We stage walk-through shows in exhibition halls and build our own flying equipment. For next season we need an indoor flying dolphin: a helium blimp that swims through the air above the public.

1. Quantity: 30 a year. Parts and labour should stay under €3,000 each.
2. It must read as a white dolphin from all sides, and from below. It swims at about 0.8 m/s, turns to both sides, climbs and dives.
3. It floats without power in halls of 15 to 25 °C, up to 200 m above sea level, on balloon gas of 97% helium. Crews trim it on the spot to within 1 g.
4. It is at most 3.5 m long, to fit our van. Filled, it passes a double door 1.6 m wide and 2.0 m high, with its fins in any position.
5. It flies for 2 hours on one charge, from a 7.4 V lithium pack that suits our chargers, at a mean draw of 3 W. The pack is changed between shows with the gas in.
6. It flies close to heads and hands, so nothing on it may spin fast or cut.
7. It is flown by 2.4 GHz radio. If the signal is lost, all drives come to rest within 2 seconds.
8. It holds its own height, up to 3 m above the floor.
9. For rehearsals it takes a tether with a downward pull of 5 N.
10. Any motor can be changed in the hall with hand tools, within 30 minutes and without letting the gas out.

The designer's answer:

**What the brief comes down to**

Weight governs everything. Helium lifts 1.037 g a litre at 20 °C at sea level. At 25 °C, 200 m up and on 97% gas, that falls by 0.983 × 0.976 × 0.97, to 93%. The load cases are a stalled servo against its stop, gas pressure over a day's change of temperature, and the 5 N tether.

**1. Enough gas inside 3.5 m**

The hull holds 629 l and lifts 652 g. The craft is 3.07 m long and 0.71 m through the body; 20 mm slimmer, it would be too heavy for the worst hall on a day of low air pressure. At 2.5 m the same shape would lift 352 g, while film, battery, electronics and tail drive alone would weigh about 349 g, which leaves 3 g for all the rest. At the full 3.5 m it would fly easily, but would take 48% more helium at every fill.

**2. A round body from flat film**

The film is white polyurethane with a barrier core, 30 g/m². Bands and diaphragm take 4.35 m², or 130 g. Twelve lengthwise gores would need about 29 m of curved seam, in several patterns because the belly line is not straight. I choose 13 conical bands, each cut flat and closed along the belly, with about 26 m of seam. Beak and jaw are double-curved, so they are vacuum formed from heavier film.

The hull is filled to 250 Pa. Pressure moves 25 Pa a kelvin, so it stays between 125 and 500 Pa from 5 K cooler to 10 K warmer. At 500 Pa the film carries 500 × 0.354 = 177 N/m.

**3. Thrust without a propeller**

Fans would be simpler, but they put fast blades near hands. The flukes beat ±30° at up to 1 Hz, which peaks at 188°/s. For turning, the whole beating tail swings ±35°. Pectoral fins alone would steer from about 0.35 m ahead of the gas centre; the flukes act 1.6 m behind it. The pectorals feather ±45° for climb and dive.

**4. Torque at each axis**

- Tail beat: the flukes' weight takes 0.047 kg × 9.81 × 0.2 m = 0.09 N·m, and the inertia of flukes and air about as much. That makes 0.18 N·m, against 0.28 rated and 0.52 peak.
- Tail steering: bringing the flukes to 60°/s in 0.1 s takes 0.047 × 0.3² × 1.05 / 0.1 = 0.04 N·m and stretching the fairing 0.03, against 0.2 rated and 0.48 peak.
- Each pectoral: a 25 g fin with its weight 0.15 m behind the axis needs 0.04 N·m, against 0.12 rated and 0.25 peak.

The tail servos have 310:1 metal gears and drive through pushrods on equal 16 mm levers, so their own bearings never carry the flukes. At the 35° beat stop the rod pulls 0.52 / (0.016 × cos 35°) = 40 N. It acts outside the fork, so the nearer hinge bearing sees 60 N. On the steering hinge the stop lies across the axis from the lever, so rod and stop add up there, to 59 + 34 = 93 N. At 100 N the 3 mm stainless pin bends at 132 MPa, against a yield of about 240. The flukes' boom, a 4 mm square carbon tube, sees 520 / 8.7 = 60 MPa.

The pectoral servos drive their fins directly. A bush outside each servo shares the side load.

**5. Holding a hard drive on a soft hull**

All drives sit outside the gas. The tail frame stands in a thin formed cup on the flat rear diaphragm. Four carbon spokes reach out to anchors at 132 mm radius, beside a carbon hoop. A stalled beat servo pulls an anchor with 0.52 / 0.264 = 2 N, and the gas behind the cup brings that to about 5 N; the 75 mm edge of its pad peels at 150 N. Each pectoral servo hangs in a nylon well, and a welded liner round the well keeps the gas in.

**6. Balance and trim**

Drive and flukes, about 125 g, hang 1.3 m or more behind the gas centre. Battery and board therefore go into a pocket in the chin, 1.1 to 1.2 m ahead of it. The ballast pocket lies under the gas centre, so trimming the lift does not pitch the hull. It has 22 cells for 5 g weights, 15 of them filled, and a cup for 5 g of putty at the rear end, where the belly rises; in front, the lump would hang 2 mm below the hull. A sixteenth weight, in the tail cup, sets the pitch.

**7. Fins that weigh little**

All fins are 1 mm foam on carbon. The flukes bend passively behind the root, and four battens let into the foam carry tips and trailing edge.

**8. Power, leads and bought parts**

The battery gives 7.4 V × 1.0 Ah / 3 W = 2.5 h. All four servos stalled draw 2 × 1.3 + 2 × 0.7 = 4 A, within the 5 A converter. Servos, battery, receiver, range sensor, switch, bearings, ball links, valve and carbon sections are bought. Leads run along the belly in eight clips, with plugs at the fin roots and the hull's end, and free loops across the joints.

**Making**

- Bands, diaphragm, eyes and fairing: cut flat. The fairing is stretch knit, so it follows the tail.
- Beak, jaw, liners and tail cup: vacuum formed, with one simple tool each. The jaw's tool has a loose core.
- Nineteen kinds of small piece: sintered PA12. At 30 a year no mould pays, and frames, sockets and webs come out in one. Hinge bores are reamed.
- Fins: cut from foam sheet. The eight bare carbon ends on fins and stock are each covered with a smooth bead of soft polyurethane adhesive.
- Stock covers: stiffened cloth, stretched over a pad and set.
- Fin shafts and hinge pins: turned.
- Controller board: four-layer FR4, etched and fitted with its components.

**Assembly and service**

1. Weld beak to jaw, then band after band with liners and valve. The rear diaphragm goes in last.
2. Fill, then glue on hoop, eyes, clips, ballast pocket and dorsal fin.
3. Glue on the wells; screw in the saddles with their servos, then the fins.
4. Build the tail drive on the bench and glue it to the hull's end.
5. Clamp the flukes' boom with one screw; wrap and tape the fairing.
6. Glue in the tray with board and receiver, fit the chin plate, then battery and door.
7. Trim pitch, then lift.

For service, two screws open the battery door, which carries no lead. Two screws release each pectoral saddle once its fin is off. The fairing's belly seam peels open to reach the tail servos.

**Check against the brief**

1. Cost: not costed; parts and labour must be added up against the €3,000 before release. Untooled sintered nylon, flat-cut film and hobby-size servos serve it.
2. Look: white, with no propeller or gondola. Speed of 0.8 m/s, turning, climb and dive: to be tested. With an assumed drag coefficient of 0.1, drag is only 0.5 × 1.2 × 0.8² × 0.39 × 0.1 = 0.015 N.
3. Lift: not shown until the craft is weighed. The sums give 607 g in the worst hall, at normal air pressure, against 566 g without ballast. On a day of 990 hPa the worst hall gives 593 g, against 566 + 5 = 571 g with the pitch weight. A body 20 mm slimmer would lift only 561 g there, and be at least 3 g too heavy. At 15 °C lift is 664 g, or 675 g on a day of 1030 hPa, and full ballast brings the craft to 566 + 23 × 5 = 681 g. All this rests on estimated masses, so weighing must confirm it. Trim to 1 g: met. A lump of 2 g would leave gaps of 3 g between the 5 g steps, and an error of up to 1.5 g; the lump of 5 g spans a whole step, and is pinched down to within 0.2 g.
4. Size: met, at 3.07 m long, or 3.24 m with the tail swung aside, and about 1.34 m wide and 1.09 m high with the fins at their worst angles.
5. Running time: 2.5 h at 3 W on the whole nominal charge. Two hours take 6 / 7.4 = 81% of it, so the real draw and an aged pack are to be tested. Pack change with the gas in: met, as the pack sits in a pocket outside the gas, behind two screws.
6. Nothing exposed spins fast: met; the quickest joint peaks at 190°/s. Nothing cuts: the bare ends of the flukes' carbon ribs, the pectoral fins' spars and the keel strip could splinter, so these eight ends are each covered with a smooth bead of soft polyurethane adhesive, about 1 g in all; the covered ends are to be tested.
7. Signal loss: set for one second, to be tested.
8. Height: the sensor reaches 4 m; holding height is to be tested.
9. Tether: met. Across its 16 mm width the eye's foot peels at 2 N/mm × 16 = 32 N. The eye sits under the gas centre, beside the ballast pocket; 0.65 m further forward, the full 5 N would tip the nose steeply down. It lies 18 mm beside the middle of the belly, so the pull heels the hull by 3° at most.
10. Motors: all outside the gas; the 30 minutes are to be tested.

Weak spots that stay open:

- In the worst hall, on a day of 990 hPa, the reserve of lift is only 593 − 566 − 5 = 22 g. It rests on estimated masses; if the weighed craft uses it up, the hull must grow.
- The tail's seat needs 100 Pa, so a hull filled at 25 °C must be topped up before it flies at 15 °C.
- There is no relief valve, so gas must be let out if the hall warms by more than 10 K. That relies on someone watching, so a relief valve must be added to the design.
- A steering servo stalled at its stop can load a hinge bearing with 93 N, above the static rating of about 75 N for this size. Either the bearings must be larger, or the servo's torque must be held below 0.48 × 75 / 93 = 0.39 N·m. Until then, after a jam the bearings must be checked.
- 26 m of seam is a long way to keep tight. Sample welds must be pulled to more than 177 N/m, and a filled hull's loss of gas measured, before the first delivery.

design.py (build123d, millimetres) builds the pieces and their assembly, and ends with product, the parts list, where each made piece names the folder of its shop programs. Its other words: bodies: what moves as one, the first standing still; joins: how the copies of a body hold; joints: a tree, each at 0 in the pose drawn; loops: pins that close a linkage; cables: drawn only; order: each copy with the way it comes from, and how far; show: about six seconds of the product at work; stands: false if it is held, hung or bolted down; slings: cloth or cord fast to two bodies; in_place: wound, tied or threaded where it sits; limbs: a latch, tab or flap that bends as part of its piece; yearly: how many are made in a year; spec: the ratings, loads, sizes and flows of such a product; drives: what moves each axis; balances: it walks, flies, swims or balances. Part 1 of 3:

FILE: design.py
"""Indoor flying dolphin: a helium hull that swims by beating its flukes. The beak points to -x, the left side is -y."""
import functools
import math

from build123d import *


# ---- Envelope ----
# Rings (x, height of the centre, radius); the gas makes every section round.
HULL = [(240, 260, 172), (300, 273, 203), (375, 291, 236), (465, 307, 268), (590, 323, 300), (740, 334, 324), (920, 345, 344),
        (1130, 354, 354), (1370, 357, 345), (1630, 359, 317), (1900, 366, 274), (2190, 353, 230), (2430, 319, 184), (2625, 281, 148)]
# Flat film takes no double curve, and flat gores would come out as facets, so the hull is a row of round, flat-cut bands
BANDS = dict(enumerate(zip(HULL, HULL[1:]), 1))
# The film is white polyurethane of 30 g/m2 with a barrier core, and welds on both faces
# It is elastic, 4 N/mm, and is filled to 250 Pa, which stretches the hull by 22 litres: the pressure moves 25 Pa a kelvin,
# so from 5 K cooler to 10 K warmer it stays between 125 and 500 Pa, and the tail's seat needs 100 Pa against a stalled servo.
FILM = 0.06
HEAVY_FILM = 0.26
# Seams are butted under 10 mm tape of the same film, welded from outside over an arm that reaches in through the open tail; tape fuses to tape where they cross.
# The rear diaphragm goes in last, by a fin seam that is pinched from outside; tape and fin are not drawn
SEAM_GAP, WELD_LAP = 0.02, 8  # degrees between a band's ends at the belly; flange of whatever is welded into an opening
LEFT, RIGHT = -1, 1
BOND = 0.05  # layer of polyurethane adhesive under whatever is stuck to the film; it peels at 2 N/mm
HOOP, HOOP_R = 1.4, 146  # a carbon hoop is the rim of the hull's flat end, and carries the tail
EYE_X, EYE_ANGLE, EYE_LONG, EYE_HIGH, CLOTH = 499, 92, 40, 28, 0.12  # angles on the hull run from the back, negative to the left
VALVE_X, VALVE_ANGLE, VALVE_NECK, VALVE_BORE, VALVE_FLANGE = 1590, -170, 13, 10, 32
TETHER_X, TETHER_ANGLE = 1290, 177  # under the centre of the gas, clear of the ballast pocket's mouths
HARNESS_ANGLE, CLIP_GIRTH, CLIP_XS = 172, 250, (330, 530, 860, 1270, 1590, 1980, 2325, 2570)  # white leads along the belly seam
FLANK_CLIP_AT = (821, 128)  # holds the two leads under each pectoral fin

# ---- Beak: the soft nose of the gas cell, with battery and board in a pocket under the chin ----
BEAK = [(1, 223, 9), (4, 223, 21), (12, 224, 39), (30, 226, 59), (50, 225, 72), (70, 224, 82), (95, 222, 91), (120, 223, 99),
        (145, 227, 110), (170, 234, 125), (195, 244, 143), (220, 254, 160), HULL[0], (250, 263, 177)]
CREASE_ANGLE, CREASE_WIDTH, CREASE_DEPTH, CREASE_FROM, CREASE_TO = 66, 13, 6, 105, 232  # between forehead and jaw
MOUTH_Z = BEAK[0][1]  # level of the seam between the beak's upper half and the jaw
CHIN = Pos(150, 0, 115) * Rot(0, 17, 0)  # x runs aft along the chin, z into the beak
# Along the chin: place, diameter of the neck, diameter of the bezel
SENSOR, SWITCH, AERIAL = (-32, 16, 32), (0, 10, 15), (50, 5, 14)
SWITCH_PITCH, NUT_FLATS, NUT_THICK, COLLAR_WIDE, COLLAR_DEEP = 0.75, 12, 2.5, 3, 4  # each fitting sits in a flat collar
HARNESS_HOLE_X, HARNESS_HOLE, GROMMET_BORE, GROMMET_D, GROMMET_SEAT = 68, 12, 5.6, 15, 2  # the plugs pass the hole, and a split grommet then closes it
# The pocket is formed in one with the jaw; the tray holds it open against the gas, and is glued on outside by its flange
WALL, LINER_PLAY = 0.9, 0.2  # of the sintered nylon pieces; between these and the film round them
ROOMS = {"battery": (-89.5, -74.5, 37, 80), "board": (-76, 14, 53, 38), "leads": (8, 79, 22, 20)}  # from, to, width, depth
ROOM_ROUND, TRAY_FLANGE = 1.5, 6
# Windows that lighten the tray, each as middle and size: (x, z) through the sides, (y, z) through the battery's room, (x, y) through the floor of the last
SIDE_WINDOWS = [((-49, 22), (22, 24)), ((-24, 22), (22, 24)), ((0, 24), (20, 20)), ((30, 11), (24, 12)), ((60, 11), (28, 12)), ((-82, 28), (8, 24)), ((-82, 59), (8, 30))]
END_WINDOWS, FLOOR_WINDOWS = [((0, 28), (26, 24)), ((0, 59), (26, 30))], [((30, 0), (24, 14)), ((60, 0), (28, 14))]
# The battery stands on end behind a door of its own, which carries no lead; the chin plate carries switch and sensor
COVERS, COVER_LAP = {"door": (-97, -51, -66), "plate": (-50.5, 20, 0)}, 5  # from, to, place of the two screws
COVER_SCREW_Y, COVER_SCREW, COVER_PAD_D, COVER_PAD = 23.5, 8, 5, 3.2
BATTERY, BATTERY_X, BATTERY_Z = (72, 36, 14), sum(ROOMS["battery"][:2]) / 2, 7
BOARD, BOARD_ROUND, BOARD_X, BOARD_HOLES, BOARD_POST = (58, 40, 1.0), 2, -35, (51, 33), 7  # its sockets face the covers
RECEIVER, RECEIVER_AT = (18, 11, 4), (5, 10)
FLOOR_Z = ROOMS["board"][3]
# Sockets on the board, from its middle
PORTS = {"battery": (-25, 5.5), "switch": (-23.5, -7), "range": (-11, -16), "radio": (1, -16), "left lamp": (15, -16), "right lamp": (15, 16),
         "left servo": (16.5, -5.5), "right servo": (16.5, 5.5), "beat servo": (24.5, -5.5), "steering servo": (24.5, 5.5)}
# Ballast of 5 g weights: those in the belly pocket (x, angle) set the lift; one stuck in the tail cup (y, z), or else on the tray's floor, sets the pitch
WEIGHT, WEIGHT_PITCH, PITCH_WEIGHT_AT = (19, 11.5, 3), 12.9, (-20, 20)
POCKET_AT, POCKET_ROWS, POCKET_WEIGHTS, POCKET_WINDOW = (1291, -173), 11, 15, 11  # it lies under the centre of the gas, so the lift is trimmed without tilting the hull
PUTTY_D, PUTTY_HIGH = 30, 4.5  # a lump of putty as heavy as one weight is pinched down to trim within 0.2 g; the pectoral fins lift 1 to 2 g

# ---- Fins: flat foam with carbon stiffeners ----
# Their edges are left square
FOAM = 1
DORSAL_LEAD = [(1150, 706), (1229, 772), (1323, 851), (1400, 901), (1465, 923), (1500, 917), (1513, 896)]
DORSAL_TRAIL = [(1490, 862), (1467, 823), (1461, 765), (1478, 692)]
DORSAL_TAB_XS = (1275, 1425)
DORSAL_RIB_FROM, DORSAL_RIB_LONG, DORSAL_RIB_WIDE = 700, 190, 3  # a flat strip, let in flush between the rear tabs

# ---- Pectoral fins (u aft, v along the span) ----
PECTORAL_X, PECTORAL_ANGLE, PECTORAL_HANG, PECTORAL_GAP, PECTORAL_RANGE = 830, 110, 23, 5.5, 45
PECTORAL_LEAD = [(-82, 0), (-49, 66), (-11, 122), (37, 182), (92, 228), (155, 269), (217, 301), (271, 316), (310, 314), (325, 292)]
PECTORAL_TRAIL = [(317, 261), (271, 204), (242, 156), (222, 109), (212, 62), (205, 0)]
SPAR_START, SPAR_SWEEP, SPAR_LONG, SPAR, SPAR_BORE, SPAR_GRIP = (13, 9), 47, 380, 3, 2, 22  # a square tube, glued flat under the foam
LAMP_AT, LAMP_D, LAMP_LONG, LAMP_GRIP = (298, 252), 11, 34, 14
PAD_XS, PAD_ANGLE, PAD_D, PAD_THICK = (775, 888, 1015), 105.5, 15, 0.5  # rub pads under the swing of the root
# The servo sits in a well, on the normal to the hull; a welded liner round the well keeps the gas in
WELL_FROM, WELL_TO, WELL_WIDE, WELL_DEEP, WELL_FLANGE, WELL_SCREWS = -23.5, 13, 17, 35, 7, (-27.5, 17)
WELL_LONG, WELL_ROUND = WELL_SCREWS[1] - WELL_SCREWS[0] + 6, 2.9
WELL_ARM, WELL_ARM_WIDE, WELL_RIB, WELL_STEP = 55, 10, 2.5, 8.1  # two arms on the film keep the fin from drooping
FIN_PLUG, FIN_PLUGS_AT = (12, 6, 4), {"servo": (812, 119), "lamp": (837, 119)}  # each fin and its servo unplug at the root (x, angle)
COVER_Z, COVER_THICK, FIN_SERVO_Z = 0.9, 1.1, -9
JOURNAL, BUSH_D, BUSH_PRESS, BUSH_LONG, BUSH_FLANGE, SHAFT_HEX, SHAFT_PLAY = 6, 8, 0.06, 5, (12, 1), 6.35, 0.05
SHAFT_FROM, SHAFT_HEX_FROM, SHAFT_TO, SHAFT_BORE, BEVEL = -8.2, 3.4, 8.5, 2.2, 0.3
HUB_D, HUB_FROM, HUB_SEAT, HUB_TOP, HUB_RIB, HUB_NOTCH = 11.5, 3.7, 10.5, 16, 3, (13, 22)
SPLINE_TEETH, SPLINE_D, SPLINE_ROOT, SPLINE_TOP, SPLINE_LONG, SPLINE_PLAY, CHIP_ROOM = 15, 3.9, 3.5, 4, 3.2, 0.02, 1.3

# ---- Servos: 23 x 12 case, screws 28 apart; origin on the output axis at the top of the case ----
SERVO_FROM, SERVO_TO, SERVO_WIDE, SERVO_HOLES, TAB_UNDER, TAB_OVER = -17, 6, 12, (-19.5, 8.5), -7, -5.4
TAIL_SERVO_HIGH, FIN_SERVO_HIGH, OUTPUT_D, HORN_FACE = 26, 24, 5, 4
PILOT, PILOT_DEEP, CLEAR = 1.7, 7, 2.4  # for 2.2 mm tapping screws
SERVO_PLAY, GLUE_PLAY = 0.3, 0.3  # round a servo's case; across whatever is glued into a sintered socket

# ---- Tail drive: origin where the steering axis crosses the level of the beat axis ----
TAIL_X, TAIL_Z, BEAT_X = 2655, 264, 40
TAIL = Pos(TAIL_X, 0, TAIL_Z)
STEER_RANGE, BEAT_RANGE, FLEX_RANGE, OVERRUN = 35, 30, 25, 5
LEVER, LINK, BALL_Z, BALL_D, BALL_TOP = 16, 38, 3.5, 4.8, 5.5  # both pushrods close a parallelogram
PIN_D, PIN_PLAY, BEARING_D, BEARING_WIDE, BEARING_FLANGE, RACE_D, BEARING_PRESS = 3, 0.01, 6, 2.5, (7.2, 0.6), 4, 0.03
KNUCKLE_D, KNUCKLE, EAR_IN, EAR_OUT, EAR_R, END_PLAY = 9.4, 8.8, 10.2, 13, 5, 0.25  # lengths from the middle of a hinge
CLIP_GROOVE, CLIP_THICK, GROOVE_WIDE, PIN_END = 2.3, 0.6, 0.7, 15
INSERT_D, INSERT_LONG, INSERT_DEEP, INSERT_BOSS = 3, 6, 7, 6.4
BRIDGE_FROM, BRIDGE_HALF, LUG_R, SEAT, SEAT_THICK, SEAT_DEEP, SEAT_BACK = 7, 3.8, 11.5, -2, 5, 9.5, 3.6
FORMED = 0.25  # wall of the cup
CUP_R, CUP_RIM, CUP_FLARE, CUP_Z = 48, 4, 2, HULL[-1][1] - TAIL_Z  # the cup is centred on the hull's end
CUP_X = HULL[-1][0] + FILM + 0.15 - TAIL_X
FOOT_X, WEB = CUP_X + FORMED + 0.15, 1.1
# Four carbon spokes take the tail's moment out to the rim
# With the gas behind the cup and a servo stalled, a spoke pulls on its anchor with 5 N; the pad's 75 mm edge peels at 150 N.
SPOKE_D, SPOKE_BORE, SPOKE_LONG, SPOKE_GRIP, SPOKE_HIGH, SOCKET_D = 3, 2, 115, 16, 8, 5.6
ANCHOR_R, ANCHOR_D, ANCHOR_GRIP = 132, 24, 10
ANCHOR_X = HULL[-1][0] + FILM + BOND - TAIL_X
SPOKE_X = ANCHOR_X + SPOKE_HIGH
ANCHOR_REACHES = [CUP_Z * up + math.sqrt(ANCHOR_R ** 2 - CUP_Z ** 2 * (1 - up * up)) for up in (0, 1, 0, -1)]  # right, up, left, down
SPOKE_STARTS = [reach + ANCHOR_GRIP / 2 - SPOKE_LONG for reach in ANCHOR_REACHES]
PLUG, PLUGS_AT = (16, 8, 5), {"beat servo": (48, -72), "steering servo": (62, -62)}  # the tail drive unplugs on the hull's end (y, z)
# A square carbon tube clocks the flukes to the beat axis; one screw clamps it in the rocker
BOOM_FROM, BOOM_DROP, BOOM_LONG, BOOM_GRIP, BOOM_SIDE, BOOM_BORE, BOOM_WALL = 12, 16, 145, 24, 4, 3, 1.2
CLAMP_PLAY, CLAMP_SLIT, CLAMP_LONG, CLAMP_AT, CLAMP_EAR = 0.1, 1, 15, (5.4, 19.5), 3

# ---- Fairing, stock and flukes (u aft, v along the span) ----
# The fairing is a sleeve of sheer stretch knit, 30 g/m2, fast to the hull and to the stock, so the body stays closed as the tail swings.
# Full steering stretches its outer side by a third, for about 0.03 N m; its belly seam is taped, and peels open for service
KNIT, FAIRING = 0.06, [HULL[-1], (2815, 227, 77)]
FAIRING_HOLE_X, FAIRING_HOLE = 2646, (14, 3.8)  # for the leads
TAPE_WIDE, TAPE_THICK = 24, 0.05  # laps the fairing's front edge
FLUKE_X, FLUKE_Z, FLUKE_DROOP = 2735, 233, 8
FLUKE = Pos(FLUKE_X, 0, FLUKE_Z) * Rot(0, FLUKE_DROOP, 0)
FLUKE_LEAD = [(6, 108), (14, 135), (41, 203), (96, 279), (150, 337), (222, 386), (283, 419), (320, 431), (334, 420)]
FLUKE_TRAIL = [(328, 375), (301, 305), (290, 215), (292, 112), (291, 38), (266, 0)]
FLUKE_ROOT, FLUKE_ROOT_V, FLEX_U = 82, 80, 205  # the root is cut out round the fairing; behind FLEX_U the foam bends
RIBS, RIB, RIB_GRIP = {"front": ((94, 4), 89, 255), "rear": ((122, 4), 77, 350)}, 1.4, 30  # start, angle from u, length; square, glued flat on top
# Carbon battens, let in flush and on edge, pass under both ribs and carry the tips and the trailing edge
BATTENS, BATTEN_LONG, BATTEN_THICK = (((86, 100), 28), ((88, 245), 35)), 220, 0.5  # start, angle from u
UPPER, LOWER = 1, -1
# The stock runs out on both faces of the flukes as a cone of stiffened cloth, with a collar under the fairing and a flange on the foam
STOCK_END, STOCK_FLANGE, STOCK_CLOTH = (2928, 206, 4), 6, 0.26
STOCK_COVERS = {UPPER: (60, FLEX_U), LOWER: (72, 180)}  # from and to, along u
KEEL = (45, 6, 0.5)  # rubbing strip under the stock
# Both its ends, and the outer ends of the flukes' ribs and the pectoral spars, are covered with beads of soft polyurethane adhesive, which are not drawn


# ---- Helpers ----
def ring_at(x, rings=HULL):
    """Height of the centre and radius at x."""
    a, b = next((a, b) for a, b in zip(rings, rings[1:]) if x <= b[0] or b is rings[-1])
    return tuple(p + (q - p) * (x - a[0]) / (b[0] - a[0]) for p, q in zip(a[1:], b[1:]))


def hull_point(x, angle, rings=HULL):
    z, r = ring_at(x, rings)
    return Vector(x, r * math.sin(math.radians(angle)), z + r * math.cos(math.radians(angle)))


def on_hull(x, angle, rings=HULL, lift=FILM / 2 + BOND):
    """A place on the skin: x runs aft along it, z points out."""
    aft = (hull_point(x + 0.1, angle, rings) - hull_point(x - 0.1, angle, rings)).normalized()
    out = aft.cross(Vector(0, math.cos(math.radians(angle)), -math.sin(math.radians(angle)))).normalized()
    return Plane(hull_point(x, angle, rings) + out * lift, x_dir=aft, z_dir=out).location


def girth(x):
    """Radius to which a foot at x is hollowed."""
    return round(ring_at(x)[1] * math.hypot(1, ring_at(x + 0.5)[1] - ring_at(x - 0.5)[1]))


def hull_under(radius, lift=0.0):
    """The hull as a cylinder along x whose top lies at z = lift."""
    return Solid.make_cylinder(radius + lift, 240, Plane((-120, 0, -radius), x_dir=(0, 0, -1), z_dir=(1, 0, 0)))


def at(place, x=0.0, y=0.0, z=0.0):
    return (place * Pos(x, y, z)).position


def way(place, x=0.0, y=0.0, z=0.0):
    return (at(place, x, y, z) - at(place)).normalized()


def polar(length, angle, start=(0, 0)):
    return start[0] + length * math.cos(math.radians(angle)), start[1] + length * math.sin(math.radians(angle))


def block(x0, x1, y0, y1, z0, z1):
    return Solid.make_box(x1 - x0, y1 - y0, z1 - z0, Plane((x0, y0, z0)))


def rod(d, start, direction, length):
    return Solid.make_cylinder(d / 2, length, Plane(start, z_dir=direction))


def tube(d, bore, length):
    with BuildPart() as part:
        with BuildSketch():
            Circle(d / 2)
            if bore:
                Circle(bore / 2, mode=Mode.SUBTRACT)
        extrude(amount=length)
    return part.part


def square_tube(side, bore, length):
    with BuildPart() as part:
        with BuildSketch():
            Rectangle(side, side)
            Circle(bore / 2, mode=Mode.SUBTRACT)
        extrude(amount=length)
    return part.part


def strip(*size):
    with BuildPart() as part:
        Box(*size, align=(Align.CENTER, Align.CENTER, Align.MIN))
    return part.part


def bar(side, z0, z1):
    return block(-side / 2, side / 2, -side / 2, side / 2, z0, z1)


def pillow(x0, x1, wide, z0, z1, edge, grow=0.0):
    """A box about y = 0 with round edges, grown on all sides."""
    box = block(x0 - grow, x1 + grow, -wide / 2 - grow, wide / 2 + grow, z0 - grow, z1 + grow)
    return box.fillet(edge + grow, box.edges())


def turned(*profile):
    """A profile of (radius, z), revolved about z."""
    with BuildPart() as part:
        with BuildSketch(Plane.XZ):
            Polygon(*profile, align=None)
        revolve(axis=Axis.Z)
    return part.part


def hexagon(across, z0, z1):
    return Solid.extrude(Face(Wire.make_polygon([(*polar(across / math.sqrt(3), 60 * k), z0) for k in range(6)])), (0, 0, z1 - z0))


def lead_in(d, mouth, inward):
    return Solid.make_cone(d / 2 + 0.3, d / 2, 0.3, Plane(mouth, z_dir=inward))


# ---- Envelope ----
def skin(rings, thickness):
    """A cone of film between two rings, with its seam along the belly."""
    (x0, z0, r0), (x1, z1, r1) = rings
    back, belly = (thickness / 2 * math.hypot(1, (r1 - r0 + (z1 - z0) * up) / (x1 - x0)) for up in (1, -1))
    sections = []
    for x, z, r in rings:
        outer, inner = ([Vector(x, y, z + face * (back - belly) / 2 + up) for angle in (SEAM_GAP / 2 - 180, 0, 180 - SEAM_GAP / 2)
                         for up, y in [polar(r + face * (back + belly) / 2, angle)]] for face in (1, -1))
        sections.append(Wire([Edge.make_three_point_arc(*outer), Edge.make_line(outer[2], inner[2]),
                              Edge.make_three_point_arc(*inner[::-1]), Edge.make_line(inner[0], outer[0])]))
    return Solid.make_loft(sections, ruled=True)


def band_at(x):
    return next(number for number, (_, rear) in BANDS.items() if x < rear[0])


def well_outline(margin):
    with BuildSketch() as outline:
        with Locations((sum(WELL_SCREWS) / 2, 0)):
            RectangleRounded(WELL_LONG + 2 * margin, WELL_WIDE + 2 * WALL + 2 * margin, WELL_ROUND + margin)
    return outline.sketch


def band_openings(number):
    """Outlines that are cut out of a band, each with the place where it lies."""
    wells = [(on_hull(PECTORAL_X, side * PECTORAL_ANGLE), well_outline(LINER_PLAY + HEAVY_FILM).face()) for side in (LEFT, RIGHT)]
    valve = (on_hull(VALVE_X, VALVE_ANGLE), Face(Wire.make_circle(VALVE_NECK / 2 + 0.3)))
    return [(place, outline) for place, outline in (*wells, valve) if band_at(place.position.X) == number]


def pierced(rings, thickness, openings):
    with BuildPart() as part:
        add(skin(rings, thickness))
        for place, outline in openings:
            extrude(outline.moved(place), amount=5, both=True, mode=Mode.SUBTRACT)
    return part.part


def make_band(number):
    return pierced(BANDS[number], FILM, band_openings(number))


def make_rear_diaphragm():
    """The gas bulges it by about 10 between the cup and the rim; it is drawn flat"""
    return tube(2 * HULL[-1][2], 0, FILM)


def make_hoop():
    """A straight length of carbon, sprung into a ring; its bore and its scarfed and bound joint are not drawn"""
    return tube(2 * HOOP_R, 2 * (HOOP_R - HOOP), HOOP)


def make_eye():
    with BuildPart() as part:
        with BuildSketch():
            Ellipse(EYE_LONG / 2, EYE_HIGH / 2)
        extrude(amount=3, both=True)
        add(hull_under(girth(EYE_X), CLOTH), mode=Mode.INTERSECT)
        add(hull_under(girth(EYE_X)), mode=Mode.SUBTRACT)
    return part.part


def make_valve():
    """Its flange is welded to the inside of the film."""
    inside = -(BOND + FILM)
    with BuildPart() as part:
        add(rod(VALVE_FLANGE, (0, 0, -3), (0, 0, 1), 3))
        add(hull_under(girth(VALVE_X), inside), mode=Mode.INTERSECT)
        add(hull_under(girth(VALVE_X), inside - 0.8), mode=Mode.SUBTRACT)
        add(rod(VALVE_NECK, (0, 0, -12), (0, 0, 1), 13))
        Hole(VALVE_BORE / 2)
    return part.part


def make_valve_plug():
    r = VALVE_BORE / 2 + 0.02
    return turned((0, 2.2), (r + 3, 2.2), (r + 3, 1), (r, 1), (r, -7), (r - 0.6, -8), (r - 1.5, -8), (r - 1.5, 1), (0, 1))


def make_tether_eye():
    with BuildPart() as part:
        with BuildSketch(Plane.XY.offset(-1)):
            SlotOverall(36, 16)
        extrude(amount=1 + WALL)
        with BuildSketch(Plane.XZ):
            with Locations((0, 3.6)):
                Circle(4.5)
                Circle(2.2, mode=Mode.SUBTRACT)
        extrude(amount=1, both=True)
        add(hull_under(girth(TETHER_X)), mode=Mode.SUBTRACT)
    return part.part


def lead_clip():
    """A finger on a foot: a lead slips in under the tip when the film is pressed aside."""
    with BuildPart() as part:
        with BuildSketch(Plane.YZ):
            Polygon((6.4, -1), (6, 2.1), (-6, 2.1), (-6.4, 0.3), (-7.3, 0.3), (-6.6, 2.9), (6.8, 4), (9, 0.8), (9, -1), align=None)
        extrude(amount=4, both=True)
        add(block(-8, 8, 6.4, 13, -1, 0.8))
    return part.part


def make_harness_clip():
    with BuildPart() as part:
        add(lead_clip())
        add(hull_under(CLIP_GIRTH), mode=Mode.SUBTRACT)
    return part.part


def make_flank_clip():
    with BuildPart() as part:
        add(lead_clip())
        add(hull_under(girth(FLANK_CLIP_AT[0])).moved(Rot(0, 0, 90)), mode=Mode.SUBTRACT)
    return part.part


POCKET_FLOOR, CELL = WEIGHT[2] + 0.4, (WEIGHT_PITCH - WALL, WEIGHT[0] + 1)
POCKET_CELLS = [((row - (POCKET_ROWS - 1) / 2) * WEIGHT_PITCH, side * (CELL[1] + WALL) / 2) for row in range(POCKET_ROWS) for side in (LEFT, RIGHT)]
PUTTY_X = (POCKET_ROWS * WEIGHT_PITCH + WALL + PUTTY_D) / 2  # aft, where the belly rises; the cup reaches over the next seam, clear of the film


def make_ballast_pocket():
    """Two rows of cells under the belly, and a cup for the putty. The film keeps each weight behind a low lip;
    a fingertip through the window lifts it into the soft film and slides it out over the lip."""
    with BuildPart() as part:
        with BuildSketch(Plane.XY.offset(-2)):
            RectangleRounded(POCKET_ROWS * WEIGHT_PITCH + WALL, 2 * CELL[1] + 3 * WALL, WALL)
            with Locations((PUTTY_X, 0)):
                Circle(PUTTY_D / 2 + 1.5 * WALL)
        extrude(amount=2 + POCKET_FLOOR + WALL)
        with BuildSketch(Plane.XY.offset(-2)):  # feet
            Rectangle(POCKET_ROWS * WEIGHT_PITCH + 14, 2 * CELL[1])
        extrude(amount=2 + WALL)
        with BuildSketch(Plane.XY.offset(-2)):
            with Locations(*POCKET_CELLS):
                Rectangle(*CELL)
        extrude(amount=2 + POCKET_FLOOR, mode=Mode.SUBTRACT)
        with BuildSketch(Plane.XY.offset(-2)):  # mouths
            with Locations(*((x, 2 * y) for x, y in POCKET_CELLS)):
                Rectangle(*CELL)
        extrude(amount=2 + POCKET_FLOOR - WEIGHT[2] / 2, mode=Mode.SUBTRACT)
        with BuildSketch(Plane.XY.offset(POCKET_FLOOR)):
            with Locations(*POCKET_CELLS):
                Rectangle(CELL[0], POCKET_WINDOW)
        extrude(amount=WALL, mode=Mode.SUBTRACT)
        add(rod(PUTTY_D, (PUTTY_X, 0, WALL), (0, 0, 1), 2 * PUTTY_HIGH), mode=Mode.SUBTRACT)
        add(hull_under(girth(POCKET_AT[0])), mode=Mode.SUBTRACT)
    return part.part


def make_rub_pad():
    return tube(PAD_D, 0, PAD_THICK)


# ---- Beak and what it holds ----
@functools.cache
def beak_rows():
    """Rows (x, z, r, slope of the side) at even steps along a smooth curve through BEAK."""
    curve = Edge.make_spline([Vector(x, r, z) for x, z, r in BEAK])
    steps = [k / 30 for k in range(31)]
    return [((p := curve @ s).X, p.Z, p.Y, math.atan2((t := curve % s).Y, t.X)) for s in steps]


@functools.cache
def beak_body(inset=0.0):
    """The beak as a solid, inset from the middle of its film."""
    sections = []
    for x, z, r, slope in beak_rows():
        share = min(max((x - CREASE_FROM) / (CREASE_TO - CREASE_FROM), 0), 1)
        crease = lambda a: CREASE_DEPTH * math.sin(math.pi * share) ** 2 * math.exp(-((abs(a) - CREASE_ANGLE) / CREASE_WIDTH) ** 2)
        points = [polar(r - crease(a) - inset * math.cos(slope), a) for a in range(-180, 180, 10)]
        sections.append(Wire([Edge.make_spline([Vector(x + inset * math.sin(slope), y, z + up) for up, y in points], periodic=True, parameters=list(range(37)))]))
    return Solid.make_loft(sections)


def chin_depth(x, y=0.0):
    """Where the middle of the chin's film lies, along z of CHIN."""
    z = 0.0
    for _ in range(20):
        p = at(CHIN, x, y, z)
        centre, r = ring_at(p.X, [row[:3] for row in beak_rows()])
        z += 0.8 * (math.hypot(p.Y, p.Z - centre) - r)
    return round(z, 1)


def chin(lift):
    """The beak as a solid in the axes of CHIN, out to that far above the middle of its film."""
    return beak_body(-lift).moved(CHIN.inverse())


def rooms(grow):
    return [pillow(x0, x1, wide, -12, deep, ROOM_ROUND, grow) for x0, x1, wide, deep in ROOMS.values()]


def plan(grow, names=tuple(ROOMS)):
    """The outline of these rooms, as a prism through the chin."""
    with BuildPart() as part:
        with BuildSketch(Plane.XY.offset(-8)):
            for x0, x1, wide, _ in map(ROOMS.get, names):
                with Locations(((x0 + x1) / 2, 0)):
                    RectangleRounded(x1 - x0 + 2 * grow, wide + 2 * grow, ROOM_ROUND + grow)
        extrude(amount=30)
    return part.part


POCKET_FROM = WALL + LINER_PLAY
FLANGE_LIFT = HEAVY_FILM / 2 + BOND
COVER_LIFT = FLANGE_LIFT + WALL + BOND


def beak_half(z0, z1):
    return block(0, HULL[0][0], -200, 200, z0, z1)


def pocketed(inset):
    """The beak as a solid less the pocket in its chin, inset from the outer face of the film."""
    with BuildPart() as part:
        add(beak_body(inset - HEAVY_FILM / 2))
        add([room.moved(CHIN) for room in rooms(POCKET_FROM + inset)], mode=Mode.SUBTRACT)
    return part.part


def make_beak():
    with BuildPart() as part:
        add(beak_body(-HEAVY_FILM / 2))
        add(beak_half(MOUTH_Z, 500), mode=Mode.INTERSECT)
        add(beak_body(HEAVY_FILM / 2), mode=Mode.SUBTRACT)
    return part.part


def make_jaw():
    with BuildPart() as part:
        add(pocketed(0))
        add(beak_half(0, MOUTH_Z), mode=Mode.INTERSECT)
        add(pocketed(HEAVY_FILM), mode=Mode.SUBTRACT)
    return part.part


def collar_face(x):
    """Where a fitting's bezel lies, along z of CHIN."""
    return round(chin_depth(x) - COVER_LIFT - WALL - 0.8, 1)


def collar(x, neck):
    return rod(neck + 2 * COLLAR_WIDE, (x, 0, collar_face(x)), (0, 0, 1), COLLAR_DEEP)


def collar_bore(x, neck):
    return [rod(neck + GLUE_PLAY, (x, 0, collar_face(x)), (0, 0, 1), COLLAR_DEEP + 2), lead_in(neck + GLUE_PLAY, (x, 0, collar_face(x)), (0, 0, 1))]


def cover_seats(name):
    """Where a cover's two pads land on the tray's inserts."""
    x = COVERS[name][2]
    return [Vector(x, side * COVER_SCREW_Y, chin_depth(x, COVER_SCREW_Y)) for side in (LEFT, RIGHT)]


BOARD_SCREWS = [(BOARD_X + i * BOARD_HOLES[0] / 2, j * BOARD_HOLES[1] / 2) for i in (-1, 1) for j in (-1, 1)]
GROMMET_Z = round(chin_depth(HARNESS_HOLE_X) - FLANGE_LIFT - WALL / 2, 1)


def make_tray():
    """A tub with a flange on the chin. Its rear room is decked over, and carries the aerial and the harness."""
    seats, post = [seat for name in COVERS for seat in cover_seats(name)], FLOOR_Z - BOARD_POST
    with BuildPart() as flange:
        add(plan(WALL + TRAY_FLANGE))
        add(plan(WALL / 2, ("battery", "board")), mode=Mode.SUBTRACT)
        add(chin(FLANGE_LIFT), mode=Mode.SUBTRACT)
    with BuildPart() as part:
        add(rooms(WALL))
        add(rooms(0), mode=Mode.SUBTRACT)
        add(flange.part)
        add(chin(FLANGE_LIFT + WALL), mode=Mode.INTERSECT)
        for plane, windows, reach in ((Plane.XZ, SIDE_WINDOWS, 30), (Plane.YZ.offset(BATTERY_X), END_WINDOWS, 10), (Plane.XY.offset(ROOMS["leads"][3]), FLOOR_WINDOWS, 2)):
            with BuildSketch(plane):
                for middle, size in windows:
                    with Locations(middle):
                        RectangleRounded(*size, 3)
            extrude(amount=reach, both=True, mode=Mode.SUBTRACT)
        add([rod(INSERT_BOSS + 0.6, seat, (0, 0, 1), INSERT_DEEP + WALL) for seat in seats])
        add([rod(5.5, (x, y, post), (0, 0, 1), BOARD_POST + WALL / 2) for x, y in BOARD_SCREWS])
        add([collar(*AERIAL[:2]), rod(GROMMET_D + 2, (HARNESS_HOLE_X, 0, GROMMET_Z - GROMMET_SEAT / 2), (0, 0, 1), GROMMET_SEAT)])
        add([*collar_bore(*AERIAL[:2]), rod(HARNESS_HOLE, (HARNESS_HOLE_X, 0, -5), (0, 0, 1), 10)], mode=Mode.SUBTRACT)
        add([rod(PILOT, (x, y, post), (0, 0, 1), PILOT_DEEP) for x, y in BOARD_SCREWS], mode=Mode.SUBTRACT)  # blind, so that no screw reaches the film
        add([cut for seat in seats for cut in (rod(INSERT_D, seat, (0, 0, 1), INSERT_DEEP), rod(COVER_PAD_D + 0.6, seat, (0, 0, -1), 5))], mode=Mode.SUBTRACT)
    return part.part


def cover(name):
    """A shell that lies on the tray's flange, located by the two pads that take its screws."""
    x0, x1, _ = COVERS[name]
    with BuildPart() as part:
        add(plan(WALL + COVER_LAP, ("battery", "board")))
        add(block(x0, x1, -50, 50, -8, 22), mode=Mode.INTERSECT)
        add(chin(COVER_LIFT + WALL), mode=Mode.INTERSECT)
        add(chin(COVER_LIFT), mode=Mode.SUBTRACT)
        add([rod(COVER_PAD_D, seat, (0, 0, -1), COVER_PAD) for seat in cover_seats(name)])
        add([rod(CLEAR, seat, (0, 0, -1), COVER_PAD) for seat in cover_seats(name)], mode=Mode.SUBTRACT)
    return part.part


def make_battery_door():
    with BuildPart() as rest:  # the battery stands on this rib
        add(block(BATTERY_X - WALL, BATTERY_X + WALL, -14, 14, -4, BATTERY_Z))
        add(chin(COVER_LIFT + WALL / 2), mode=Mode.INTERSECT)
    with BuildPart() as part:
        add([cover("door"), rest.part])
    return part.part


def make_chin_plate():
    with BuildPart() as part:
        add(cover("plate"))
        for x, neck, _ in (SENSOR, SWITCH):
            add(collar(x, neck))
            add(collar_bore(x, neck), mode=Mode.SUBTRACT)
    return part.part


def make_board():
    with BuildPart() as part:
        with BuildSketch():
            RectangleRounded(*BOARD[:2], BOARD_ROUND)
            with GridLocations(*BOARD_HOLES, 2, 2):
                Circle(CLEAR / 2, mode=Mode.SUBTRACT)
        extrude(amount=BOARD[2])
    return part.part


def brick(size, edge):
    with BuildPart() as part:
        Box(*size, align=(Align.CENTER, Align.CENTER, Align.MIN))
        fillet(part.edges().filter_by(Axis.X), edge)
    return part.part


def make_range_sensor():
    _, neck, bezel = SENSOR
    return turned((0, -7), (5, -7), (5.5, -8), (bezel / 2 - 4, -8), (bezel / 2, -3), (bezel / 2, 0), (neck / 2, 0), (neck / 2, 12), (0, 12))


def make_switch():
    _, neck, bezel = SWITCH
    with BuildPart() as part:
        add(turned((0, -6), (4, -6), (4.5, -5.5), (4.5, -3), (bezel / 2 - 1, -3), (bezel / 2, -2), (bezel / 2, 0), (neck / 2, 0), (neck / 2, 11), (0, 11)))
        add([block(-1, 1, y - 0.25, y + 0.25, 11, 14) for y in (-2.5, 2.5)])
    return part.part


def make_switch_nut():
    with BuildPart() as part:
        add(hexagon(NUT_FLATS, 0, NUT_THICK))
        Hole(SWITCH[1] / 2)
    return part.part


def make_aerial_grommet():
    _, neck, bezel = AERIAL
    return turned((1.2, -5), (3, -5), (bezel / 2, -1.5), (bezel / 2, 0), (neck / 2, 0), (neck / 2, 8), (1.2, 8))


def make_harness_grommet():
    seat = GROMMET_SEAT / 2
    half = [(HARNESS_HOLE / 2, seat), (GROMMET_D / 2, seat), (GROMMET_D / 2, seat + 0.7), (GROMMET_BORE / 2 + 0.6, seat + 1.1), (GROMMET_BORE / 2, seat + 0.5)]
    return turned(*half, *((r, -z) for r, z in half[::-1]))


# ---- Dorsal fin ----
def make_dorsal_fin():
    back = lambda x: (x, sum(ring_at(x)) + FILM / 2 + BOND)
    nose, heel = back(DORSAL_LEAD[0][0]), back(DORSAL_TRAIL[-1][0])
    with BuildPart() as part:
        with BuildSketch():
            with BuildLine():
                Spline(nose, *DORSAL_LEAD[1:], *DORSAL_TRAIL[:-1], heel)
                Polyline(nose, *(back(x) for x, _, _ in HULL if nose[0] < x < heel[0]), heel)
            make_face()
            with Locations((DORSAL_TAB_XS[1], DORSAL_RIB_FROM + DORSAL_RIB_LONG / 2)):
                Rectangle(DORSAL_RIB_WIDE, DORSAL_RIB_LONG, mode=Mode.SUBTRACT)
        extrude(amount=FOAM / 2, both=True)
    return part.part


def make_dorsal_tab():
    side = FOAM / 2
    with BuildPart() as part:
        add(block(-12, 12, side, 24, -2, 2))
        add(hull_under(girth(DORSAL_TAB_XS[0]), WALL), mode=Mode.INTERSECT)
        with BuildSketch(Plane.XZ.offset(-side)):
            Polygon((-12, 0), (12, 0), (5, 30), (-5, 30), align=None)
        extrude(amount=-WALL)
        with BuildSketch(Plane.YZ):
            Polygon((side, -1), (18, -1), (18, 0.3), (side + WALL, 14), (side, 14), align=None)
        extrude(amount=WALL / 2, both=True)
        add(hull_under(girth(DORSAL_TAB_XS[0])), mode=Mode.SUBTRACT)
    return part.part


# ---- Servos ----
def servo_case(high):
    with BuildPart() as part:
        add(block(SERVO_FROM, SERVO_TO, -SERVO_WIDE / 2, SERVO_WIDE / 2, -high, 0))
        fillet(part.edges().filter_by(Axis.Z), 1)
        add(block(SERVO_HOLES[0] - 2, SERVO_HOLES[1] + 2, -5, 5, TAB_UNDER, TAB_OVER))
        with Locations(*((x, 0, TAB_OVER) for x in SERVO_HOLES)):
            Hole(CLEAR / 2, 2)
        Hole(OUTPUT_D / 2 + 0.03, 8)
    return part.part


def make_horn():
    with BuildPart() as part:
        with BuildSketch(Plane.XY.offset(HORN_FACE)):
            Circle(4)
            Polygon((0, -4), (LEVER, -2.6), (LEVER, 2.6), (0, 4), align=None)
            with Locations((LEVER, 0)):
                Circle(2.6)
                Circle(1, mode=Mode.SUBTRACT)
        extrude(amount=-2.5)
        add(rod(OUTPUT_D, (0, 0, -7.9), (0, 0, 1), 10))
    return part.part


def spline_outline(play=0.0):
    """The 15-tooth output spline of 3.9 mm micro servos."""
    return [polar((SPLINE_ROOT if k % 2 else SPLINE_D) / 2 + play, 180 * k / SPLINE_TEETH) for k in range(2 * SPLINE_TEETH)]


def make_fin_servo_output():
    with BuildPart() as part:
        with BuildSketch():
            Polygon(*spline_outline(), align=None)
        extrude(amount=SPLINE_TOP)
        add(rod(OUTPUT_D, (0, 0, -7.9), (0, 0, 1), 7.9 + SPLINE_TOP - SPLINE_LONG))
        with Locations((0, 0, SPLINE_TOP)):
            Hole(1, 6)
    return part.part


# ---- Pectoral fins ----
def fin_plane(side):
    """The fin on its hub: x aft, y along the span."""
    return Pos(0, 0, PECTORAL_GAP) * Rot(90 - side * PECTORAL_HANG, 0, 0)


def along_spar(start, angle, lift=0.0):
    return Plane((*start, lift), x_dir=(0, 0, 1), z_dir=(*polar(1, angle), 0)).location


def spar_place(side):
    return along_spar(SPAR_START, SPAR_SWEEP, -side * (FOAM + SPAR) / 2)


def well_body(grow=0.0):
    """The outside of the well: a long shallow part for the two screws, and a deep one for the servo."""
    wide = WELL_WIDE + 2 * WALL
    return [pillow(WELL_SCREWS[0] - 3, WELL_SCREWS[1] + 3, wide, -WELL_STEP - 2, 6, WELL_ROUND, grow), pillow(WELL_FROM - WALL, WELL_TO + WALL, wide, -WELL_DEEP - WALL, 6, WELL_ROUND, grow)]


UNDER_HULL = -(FILM + 1.5 * BOND)


def make_well_liner():
    """Its flange is welded to the inside of the film; it carries no load from the fin."""
    radius = girth(PECTORAL_X)
    with BuildPart() as part:
        with BuildSketch():
            with Locations((sum(WELL_SCREWS) / 2, 0)):
                Rectangle(WELL_LONG + 2 * WELD_LAP, WELL_WIDE + 2 * WALL + 2 * WELD_LAP)
        extrude(amount=-4)
        add(hull_under(radius, UNDER_HULL - HEAVY_FILM), mode=Mode.SUBTRACT)
        add(well_body(LINER_PLAY + HEAVY_FILM))
        add(hull_under(radius, UNDER_HULL), mode=Mode.INTERSECT)
        add(well_body(LINER_PLAY), mode=Mode.SUBTRACT)
    return part.part


def make_well():
    """It hangs in its liner, outside the gas; flange and arms are glued on the film, and can be peeled off and stuck on again."""
    radius, middle = girth(PECTORAL_X), sum(WELL_SCREWS) / 2
    with BuildPart() as part:
        with BuildSketch(Plane.XY.offset(COVER_Z)):
            add(well_outline(WELL_FLANGE))
            with Locations((middle, 0)):
                SlotOverall(2 * WELL_ARM, WELL_ARM_WIDE, rotation=90)
        extrude(amount=-8)
        add(hull_under(radius, WALL), mode=Mode.INTERSECT)
        with BuildSketch(Plane.YZ.offset(middle)):
            root, tip = WELL_WIDE / 2 + 3, WELL_ARM - 3
            for side in (LEFT, RIGHT):
                Polygon(*[(side * y, z) for y, z in ((root, -8), (tip, -8), (tip, WALL - tip ** 2 / 2 / radius), (root + 4, WELL_RIB), (root, WELL_RIB))[::side]], align=None)
        extrude(amount=WEB / 2, both=True)
        add(hull_under(radius), mode=Mode.SUBTRACT)
        add([shape & block(-40, 40, -20, 20, -50, COVER_Z) for shape in well_body()])
        add(pillow(WELL_FROM, WELL_TO, WELL_WIDE, -WELL_DEEP, 6, 2), mode=Mode.SUBTRACT)
        add(pillow(WELL_FROM + 5, WELL_TO - 5, 2 * WELL_WIDE, 6 - WELL_DEEP, -WELL_STEP - 2, 4), mode=Mode.SUBTRACT)  # windows
        with Locations(*((x, 0, COVER_Z) for x in WELL_SCREWS)):
            Hole(PILOT / 2, PILOT_DEEP)  # blind, so that no screw reaches the liner
        add([block(*sorted((x - 1.8 * end, x + 2.1 * end)), *sorted((side * 2.75, side * (WELL_WIDE / 2 - 1))), -WELL_STEP, COVER_Z)
             for x, end in zip(WELL_SCREWS, (-1, 1)) for side in (LEFT, RIGHT)], mode=Mode.SUBTRACT)
    return part.part


def make_saddle():
    """Lid of the well; the servo hangs from it, and it carries the outer bush."""
    top, seat = COVER_Z + COVER_THICK, FIN_SERVO_Z + TAB_OVER
    with BuildPart() as part:
        extrude(well_outline(1).moved(Pos(0, 0, COVER_Z)), amount=COVER_THICK)
        add(rod(BUSH_D + 3.5, (0, 0, top), (0, 0, -1), BUSH_LONG))
        add([block(SERVO_HOLES[0] - 3.7, SERVO_FROM - 0.3, -3, 3, seat, COVER_Z), block(SERVO_TO + 0.3, SERVO_HOLES[1] + 4.2, -3, 3, seat, COVER_Z)])
        add(block(SERVO_FROM - 1, SERVO_TO + 1, -WALL / 2, WALL / 2, top - BUSH_LONG, COVER_Z))
        add([rod(BUSH_D, (0, 0, top), (0, 0, -1), BUSH_LONG), lead_in(BUSH_D, (0, 0, top), (0, 0, -1))], mode=Mode.SUBTRACT)
        add([rod(PILOT, (x, 0, seat), (0, 0, 1), PILOT_DEEP) for x in SERVO_HOLES], mode=Mode.SUBTRACT)
        add([rod(CLEAR, (x, 0, top), (0, 0, -1), COVER_THICK) for x in WELL_SCREWS], mode=Mode.SUBTRACT)
        add([block(-16, -11, *sorted((side * 5.5, side * 12)), COVER_Z, top) for side in (LEFT, RIGHT)], mode=Mode.SUBTRACT)  # for the lead
    return part.part


def make_bush():
    return turned((JOURNAL / 2, BUSH_FLANGE[1]), (BUSH_FLANGE[0] / 2, BUSH_FLANGE[1]), (BUSH_FLANGE[0] / 2, 0), ((BUSH_D + BUSH_PRESS) / 2, 0),
                  ((BUSH_D + BUSH_PRESS) / 2, 0.4 - BUSH_LONG), (BUSH_D / 2 - 0.3, -BUSH_LONG), (JOURNAL / 2, -BUSH_LONG))


def make_fin_shaft():
    r = (JOURNAL - SHAFT_PLAY) / 2
    with BuildPart() as part:
        add(hexagon(SHAFT_HEX, SHAFT_FROM, SHAFT_TO))
        add(turned((0, SHAFT_FROM), (r - BEVEL, SHAFT_FROM), (r, SHAFT_FROM + BEVEL), (r, SHAFT_HEX_FROM), (4, SHAFT_HEX_FROM), (4, SHAFT_TO - 1), (3, SHAFT_TO), (0, SHAFT_TO)), mode=Mode.INTERSECT)
        Hole(SHAFT_BORE / 2)
        add(rod(SPLINE_ROOT, (0, 0, SHAFT_FROM), (0, 0, 1), SPLINE_LONG + CHIP_ROOM), mode=Mode.SUBTRACT)
        with BuildSketch(Plane.XY.offset(SHAFT_FROM)):
            Polygon(*spline_outline(SPLINE_PLAY), align=None)
        extrude(amount=SPLINE_LONG + 0.3, mode=Mode.SUBTRACT)
    return part.part


def make_fin_hub(side):
    """Glued on the shaft's hexagon; a blade with a thicker middle lies on the foam, and a square socket under it takes the spar."""
    face = side * FOAM / 2
    with BuildPart() as blade:
        with BuildSketch(Plane.XY.offset(face)):
            Polygon((-20, 0), (32, 0), (32, 24), (22, 32), (-10, 27), (-20, 10), align=None)
            fillet(vertices(), 3)
        extrude(amount=side * WALL, dir=(0, 0, 1))
        with BuildSketch(Plane.XY.offset(face)):
            Polygon((-11, 0), (22, 0), (29, 20), (23, 25), (-7, 15), align=None)
            fillet(vertices(), 3)
        extrude(amount=side * HUB_RIB, dir=(0, 0, 1))
        add(bar(SPAR + 2.4, -1.5, SPAR_GRIP).moved(spar_place(side)))
        add(bar(SPAR + GLUE_PLAY, 0, SPAR_GRIP).moved(spar_place(side)), mode=Mode.SUBTRACT)
    with BuildPart() as part:
        add(blade.part.moved(fin_plane(side)))
        add(rod(HUB_D, (0, 0, HUB_FROM), (0, 0, 1), HUB_TOP - HUB_FROM))
        add([hexagon(SHAFT_HEX + GLUE_PLAY, 0, SHAFT_TO), rod(CLEAR, (0, 0, 0), (0, 0, 1), HUB_SEAT), rod(5, (0, 0, HUB_SEAT), (0, 0, 1), 30)], mode=Mode.SUBTRACT)
    return part.part


def make_pectoral_fin():
    with BuildPart() as part:
        with BuildSketch():
            with BuildLine():
                Spline(*PECTORAL_LEAD, *PECTORAL_TRAIL)
                Line(PECTORAL_TRAIL[-1], PECTORAL_LEAD[0])
            make_face()
            Rectangle(HUB_NOTCH[0], 2 * HUB_NOTCH[1], mode=Mode.SUBTRACT)
            with Locations(polar(SPAR_GRIP / 2 - 10, SPAR_SWEEP, SPAR_START)):  # fits round the spar's socket, which locates the foam
                Rectangle(SPAR_GRIP + 20.4, SPAR + 2.8, rotation=SPAR_SWEEP, mode=Mode.SUBTRACT)
        extrude(amount=FOAM / 2, both=True)
    return part.part


LAMP_SEAT = LAMP_LONG - 5


def make_lamp_pod():
    """Along z, slotted over the trailing edge; the lamp shines aft."""
    r = LAMP_D / 2
    with BuildPart() as part:
        add(turned((0, 0), (2, 0), (r - 1, 4), (r, 10), (r, LAMP_LONG - 8), (r - 1.8, LAMP_LONG), (2, LAMP_LONG), (2, LAMP_SEAT + 3), (1.6, LAMP_SEAT + 3), (1.6, LAMP_GRIP + 7), (0, LAMP_GRIP + 7)))
        add(block(-FOAM / 2, FOAM / 2, -r, r, 0, LAMP_GRIP + 5), mode=Mode.SUBTRACT)
        add(rod(2.4, (-r, 0, LAMP_GRIP + 9), (1, 0, 0), LAMP_D), mode=Mode.SUBTRACT)  # for the lead
    return part.part


def make_led():
    with BuildPart() as part:
        add(turned((0, 0), (1.9, 0), (1.9, 1), (1.5, 1), (1.5, 3.7), (0, 3.7)))
        with Locations((0, 0, 3.7)):
            Sphere(1.5)
        add([block(x - 0.25, x + 0.25, -0.25, 0.25, -4, 0) for x in (-1.25, 1.25)])
    return part.part


# ---- Tail drive ----
def make_tail_cup():
    with BuildPart() as part:
        add(cup_body(0, CUP_RIM))
        add(cup_body(FORMED, CUP_RIM + 1), mode=Mode.SUBTRACT)
    return part.part


def cup_body(inset, high):
    lean = CUP_FLARE / CUP_RIM
    foot = CUP_R + inset * (lean - math.hypot(1, lean))
    with BuildPart() as part:
        add(turned((0, inset), (foot, inset), (foot + lean * (high - inset), high), (0, high)))
        fillet(part.edges().filter_by(GeomType.CIRCLE).sort_by(Axis.Z)[0], 2 - inset)
    return part.part


def make_rim_anchor():
    """x runs outward. A closed socket takes the spoke; the pad is glued on the diaphragm, and the lip on the hoop."""
    rim = HOOP_R - ANCHOR_R
    with BuildPart() as part:
        add(tube(ANCHOR_D, 0, 0.8))
        with BuildSketch(Plane.XZ):
            Polygon((-ANCHOR_GRIP, 0), (rim - HOOP - 0.5, 0), (rim - HOOP - 0.5, HOOP), (rim, HOOP), (rim, HOOP + WALL), (ANCHOR_GRIP / 2, SPOKE_HIGH), (-ANCHOR_GRIP / 2, SPOKE_HIGH - 2), align=None)
        extrude(amount=WEB / 2, both=True)
        with BuildSketch(Plane.YZ):
            Polygon((-8, 0), (8, 0), (2, SPOKE_HIGH), (-2, SPOKE_HIGH), align=None)
        extrude(amount=WALL / 2, both=True)
        add([block(rim - HOOP - 2, rim, -7, 7, HOOP, HOOP + WALL), rod(SOCKET_D, (-ANCHOR_GRIP / 2, 0, SPOKE_HIGH), (1, 0, 0), ANCHOR_GRIP + WALL)])
        add([cut.moved(Plane((ANCHOR_GRIP / 2, 0, SPOKE_HIGH), z_dir=(-1, 0, 0)).location) for cut in socket_hole(SPOKE_D, ANCHOR_GRIP)], mode=Mode.SUBTRACT)
    return part.part


def ear_bosses():
    """Cones on the inside of a fork about z, which bear on the inner rings only."""
    reach = KNUCKLE + BEARING_FLANGE[1] + END_PLAY
    return [Solid.make_cone(3, RACE_D / 2, EAR_IN - reach, Plane((0, 0, end * EAR_IN), z_dir=(0, 0, -end))) for end in (-1, 1)]


def pin_hole():
    return [rod(PIN_D, (0, 0, -EAR_OUT), (0, 0, 1), 2 * EAR_OUT), *(lead_in(PIN_D, (0, 0, end * EAR_OUT), (0, 0, -end)) for end in (-1, 1))]


def knuckle_bore():
    d = BEARING_D - BEARING_PRESS
    return [rod(d, (0, 0, -KNUCKLE), (0, 0, 1), 2 * KNUCKLE), *(lead_in(d, (0, 0, end * KNUCKLE), (0, 0, -end)) for end in (-1, 1))]


def socket_hole(d, deep):
    """For a glued carbon tube that stands on z = 0."""
    return [rod(d + GLUE_PLAY, (0, 0, 0), (0, 0, 1), deep), lead_in(d + GLUE_PLAY, (0, 0, deep), (0, 0, -1))]


def square_socket(side, deep):
    mouth = [Wire.make_rect(side + 2 * flare, side + 2 * flare, Plane.XY.offset(deep - 0.3 + flare)) for flare in (0, 0.3)]
    return [bar(side, 0, deep), Solid.make_loft(mouth)]


def stop_lugs(swing, thick):
    """A disc about z, less the room that a fork's bridge sweeps about +x."""
    with BuildPart() as part:
        with BuildSketch():
            Circle(LUG_R)
            upper = [polar(reach, swing, polar(BRIDGE_HALF, swing + 90)) for reach in (0, 40)]
            Polygon(*((x, -y) for x, y in upper), *upper[::-1], align=None, mode=Mode.SUBTRACT)
        extrude(amount=thick / 2, both=True)
    return part.part

def servo_seat(mouth):
    """A cradle for the servo's case, in the servo's own axes; it deepens toward the hinge, and has a thick back opposite its mouth."""
    with BuildPart() as part:
        with BuildSketch(Plane.XY.offset(TAB_UNDER)):
            with Locations(((SERVO_FROM + SERVO_TO) / 2, -mouth * SEAT_BACK / 2)):
                RectangleRounded(SERVO_TO - SERVO_FROM + 4.4, SERVO_WIDE + 2 * SERVO_PLAY + SEAT_BACK, 2)
            near, far = SERVO_HOLES[0] - 3, SERVO_HOLES[1] + 3
            Polygon((near, -4), (SERVO_FROM - 1, -7.5), (SERVO_TO + 1, -5), (far, -3), (far, 3), (SERVO_TO + 1, 5), (SERVO_FROM - 1, 7.5), (near, 4), align=None)
        extrude(amount=-SEAT_DEEP)
        with BuildSketch(Plane.XZ):
            Polygon((SERVO_FROM, TAB_UNDER - SEAT_DEEP), (SERVO_TO, TAB_UNDER - SEAT_THICK), (far, TAB_UNDER - SEAT_THICK), (far, TAB_UNDER - SEAT_DEEP), align=None)
        extrude(amount=SERVO_WIDE, both=True, mode=Mode.SUBTRACT)
    return part.part


def servo_window(mouth):
    """Open on that side of y: the servo slides in sideways, and its lead stays clear below the seat."""
    return [block(SERVO_FROM - SERVO_PLAY, SERVO_TO + SERVO_PLAY, *sorted((-mouth * (SERVO_WIDE / 2 + SERVO_PLAY), mouth * SERVO_WIDE)), -TAIL_SERVO_HIGH, 0),
            *(rod(PILOT, (x, 0, TAB_UNDER), (0, 0, -1), SEAT_DEEP) for x in SERVO_HOLES)]


STEER_SERVO = Plane((0, LINK, SEAT + TAB_UNDER), x_dir=(0, 1, 0), z_dir=(0, 0, -1)).location
BEAT_SERVO = Plane((BEAT_X, SEAT + TAB_UNDER, LINK), x_dir=(0, 0, 1), z_dir=(0, -1, 0)).location
STEER_MOUTH, BEAT_MOUTH = 1, -1  # both open aft
BEAT_HINGE = Plane((BEAT_X, 0, 0), x_dir=(1, 0, 0), z_dir=(0, -1, 0)).location  # y is up


def spoke_place(quarter):
    """At the floor of a socket in the frame; z runs outward."""
    return Rot(90 * quarter, 0, 0) * Plane((SPOKE_X, SPOKE_STARTS[quarter], 0), x_dir=(1, 0, 0), z_dir=(0, 1, 0)).location


def make_tail_frame():
    """A cross on the floor of the cup, with the sockets of the spokes, the steering fork and the seat of the steering servo."""
    back, side, near, far = -LUG_R - 1, -SERVO_WIDE / 2 - 1, LINK + SERVO_HOLES[0] - 2.5, LINK + SERVO_TO
    with BuildPart() as part:
        for quarter, start in enumerate(SPOKE_STARTS):
            arm, end = Plane.XY.rotated((90 * quarter, 0, 0)), start + SPOKE_GRIP
            add([block(FOOT_X, FOOT_X + WALL, 0, end, -3, 3).moved(arm.location), rod(3.6, (SPOKE_X, 0, 0), (0, 1, 0), start).moved(arm.location)])
            add(rod(SOCKET_D, (0, 0, -2), (0, 0, 1), SPOKE_GRIP + 2).moved(spoke_place(quarter)))
            top = [(side - 1, LINK - 8), (side - 1, near), (back, 6)] if quarter == 0 else [(SPOKE_X + 1, end - 3), (back - 1, EAR_OUT if quarter % 2 else BRIDGE_HALF)]
            with BuildSketch(arm):
                Polygon((FOOT_X, 0), (FOOT_X, end), (SPOKE_X + 1, end), *top, (back, 0), align=None)
            extrude(amount=WEB / 2, both=True)
        with BuildSketch(Plane.XY.offset(EAR_IN)) as ear:
            Circle(EAR_R)
            Polygon((0, -EAR_R), (0, EAR_R), (-LUG_R - 4, BRIDGE_HALF), (-LUG_R - 4, -BRIDGE_HALF), align=None)
        extrude(amount=EAR_OUT - EAR_IN)
        extrude(ear.sketch.moved(Pos(0, 0, -EAR_IN - EAR_OUT)), amount=EAR_OUT - EAR_IN, dir=(0, 0, 1))
        add([block(-BRIDGE_FROM - 2, -BRIDGE_FROM, -BRIDGE_HALF, BRIDGE_HALF, -EAR_OUT, EAR_OUT), block(-LUG_R - 3, -BRIDGE_FROM, -BRIDGE_HALF, BRIDGE_HALF, -2, 2),
             block(-LUG_R - 3, -BRIDGE_FROM, -WEB / 2, WEB / 2, -EAR_OUT, EAR_OUT), *ear_bosses()])
        # A wall takes the pushrod's pull from the servo to the fork, round the sweep of the stop lugs.
        with BuildSketch(Plane.XY.offset(-EAR_OUT)):
            Polygon((back, -BRIDGE_HALF), (back, 4.5), (-2, near), (side, near + 5), (side, far), (side - 2.4, far), (side - 2.4, near), (back - 3, 6), (back - 3, -BRIDGE_HALF), align=None)
        wall = extrude(amount=2 * EAR_OUT, dir=(0, 0, 1), mode=Mode.PRIVATE)
        with BuildSketch(Plane.YZ):
            Polygon((-BRIDGE_HALF, -EAR_OUT), (BRIDGE_HALF, -EAR_OUT), (near, SEAT), (far, SEAT), (far, SEAT + SEAT_THICK), (near + 5, SEAT + SEAT_DEEP), (0, EAR_OUT), (-BRIDGE_HALF, EAR_OUT), align=None)
        add([wall & extrude(amount=FOOT_X, dir=(1, 0, 0), mode=Mode.PRIVATE), servo_seat(STEER_MOUTH).moved(STEER_SERVO)])
        add([*pin_hole(), *(cut.moved(STEER_SERVO) for cut in servo_window(STEER_MOUTH))], mode=Mode.SUBTRACT)
        add([cut.moved(spoke_place(quarter)) for quarter in range(4) for cut in socket_hole(SPOKE_D, SPOKE_GRIP)], mode=Mode.SUBTRACT)
    return part.part


def insert_hole(place):
    return rod(INSERT_D, at(place), way(place, z=-1), INSERT_DEEP)


STEER_BALL = Plane((LEVER, 0, -EAR_OUT), x_dir=(1, 0, 0), z_dir=(0, 0, -1)).location
BEAT_BALL = Pos(LEVER, 0, EAR_OUT)  # on the rocker


def make_yoke():
    """Joins the two hinges, and carries the beat servo above the second."""
    knuckle = rod(KNUCKLE_D, (0, 0, -KNUCKLE), (0, 0, 1), 2 * KNUCKLE)
    with BuildPart() as part:
        add([knuckle, knuckle.moved(BEAT_HINGE)])
        with BuildSketch(Plane.XZ):
            Polygon((2, -8), (LEVER, -8), (BEAT_X, -4), (BEAT_X, 16.5), (BEAT_X - 6, 20), (BEAT_X - 6, 30), (LEVER - 6, 8), (2, 8), align=None)
            Polygon((LEVER, 6), (BEAT_X - 10, 6), (BEAT_X - 10, 19), align=None, mode=Mode.SUBTRACT)
        extrude(amount=1.2, both=True)
        with BuildSketch():
            Polygon((0, -4), (BEAT_X, -7), (BEAT_X, 7), (0, 4), align=None)
        extrude(amount=0.6, both=True)
        with BuildSketch(Plane.XZ.offset(-SEAT)):  # post under the servo
            Polygon(*((BEAT_X + x, z) for x, z in ((-4.5, 3), (2, 3), (2, 11), (5, 17), (-4.5, 17))), align=None)
        extrude(amount=SEAT_DEEP, dir=(0, 1, 0))
        add(rod(7, (2, 0, -4.5), (1, 0, 0), LEVER - 2))  # spine from the knuckle to the lever
        add([stop_lugs(STEER_RANGE + OVERRUN, 3).moved(Rot(0, 0, 180)), stop_lugs(BEAT_RANGE + OVERRUN, 3).moved(BEAT_HINGE)])
        add([servo_seat(BEAT_MOUTH).moved(BEAT_SERVO), rod(INSERT_BOSS, (LEVER, 0, -EAR_OUT), (0, 0, 1), EAR_OUT)])
        add([*knuckle_bore(), *(cut.moved(BEAT_HINGE) for cut in knuckle_bore()), *(cut.moved(BEAT_SERVO) for cut in servo_window(BEAT_MOUTH)), insert_hole(STEER_BALL)], mode=Mode.SUBTRACT)
    return part.part


BOOM = Pos(BOOM_FROM, 0, 0) * Rot(0, 0, -BOOM_DROP) * Rot(0, 90, 0)  # on the rocker, at the floor of the socket; z runs aft along the boom, y up
CLAMP = BOOM * Plane((0, -CLAMP_AT[0], CLAMP_AT[1]), x_dir=(0, 0, 1), z_dir=(1, 0, 0)).location  # in the slit; z runs toward the screw's head
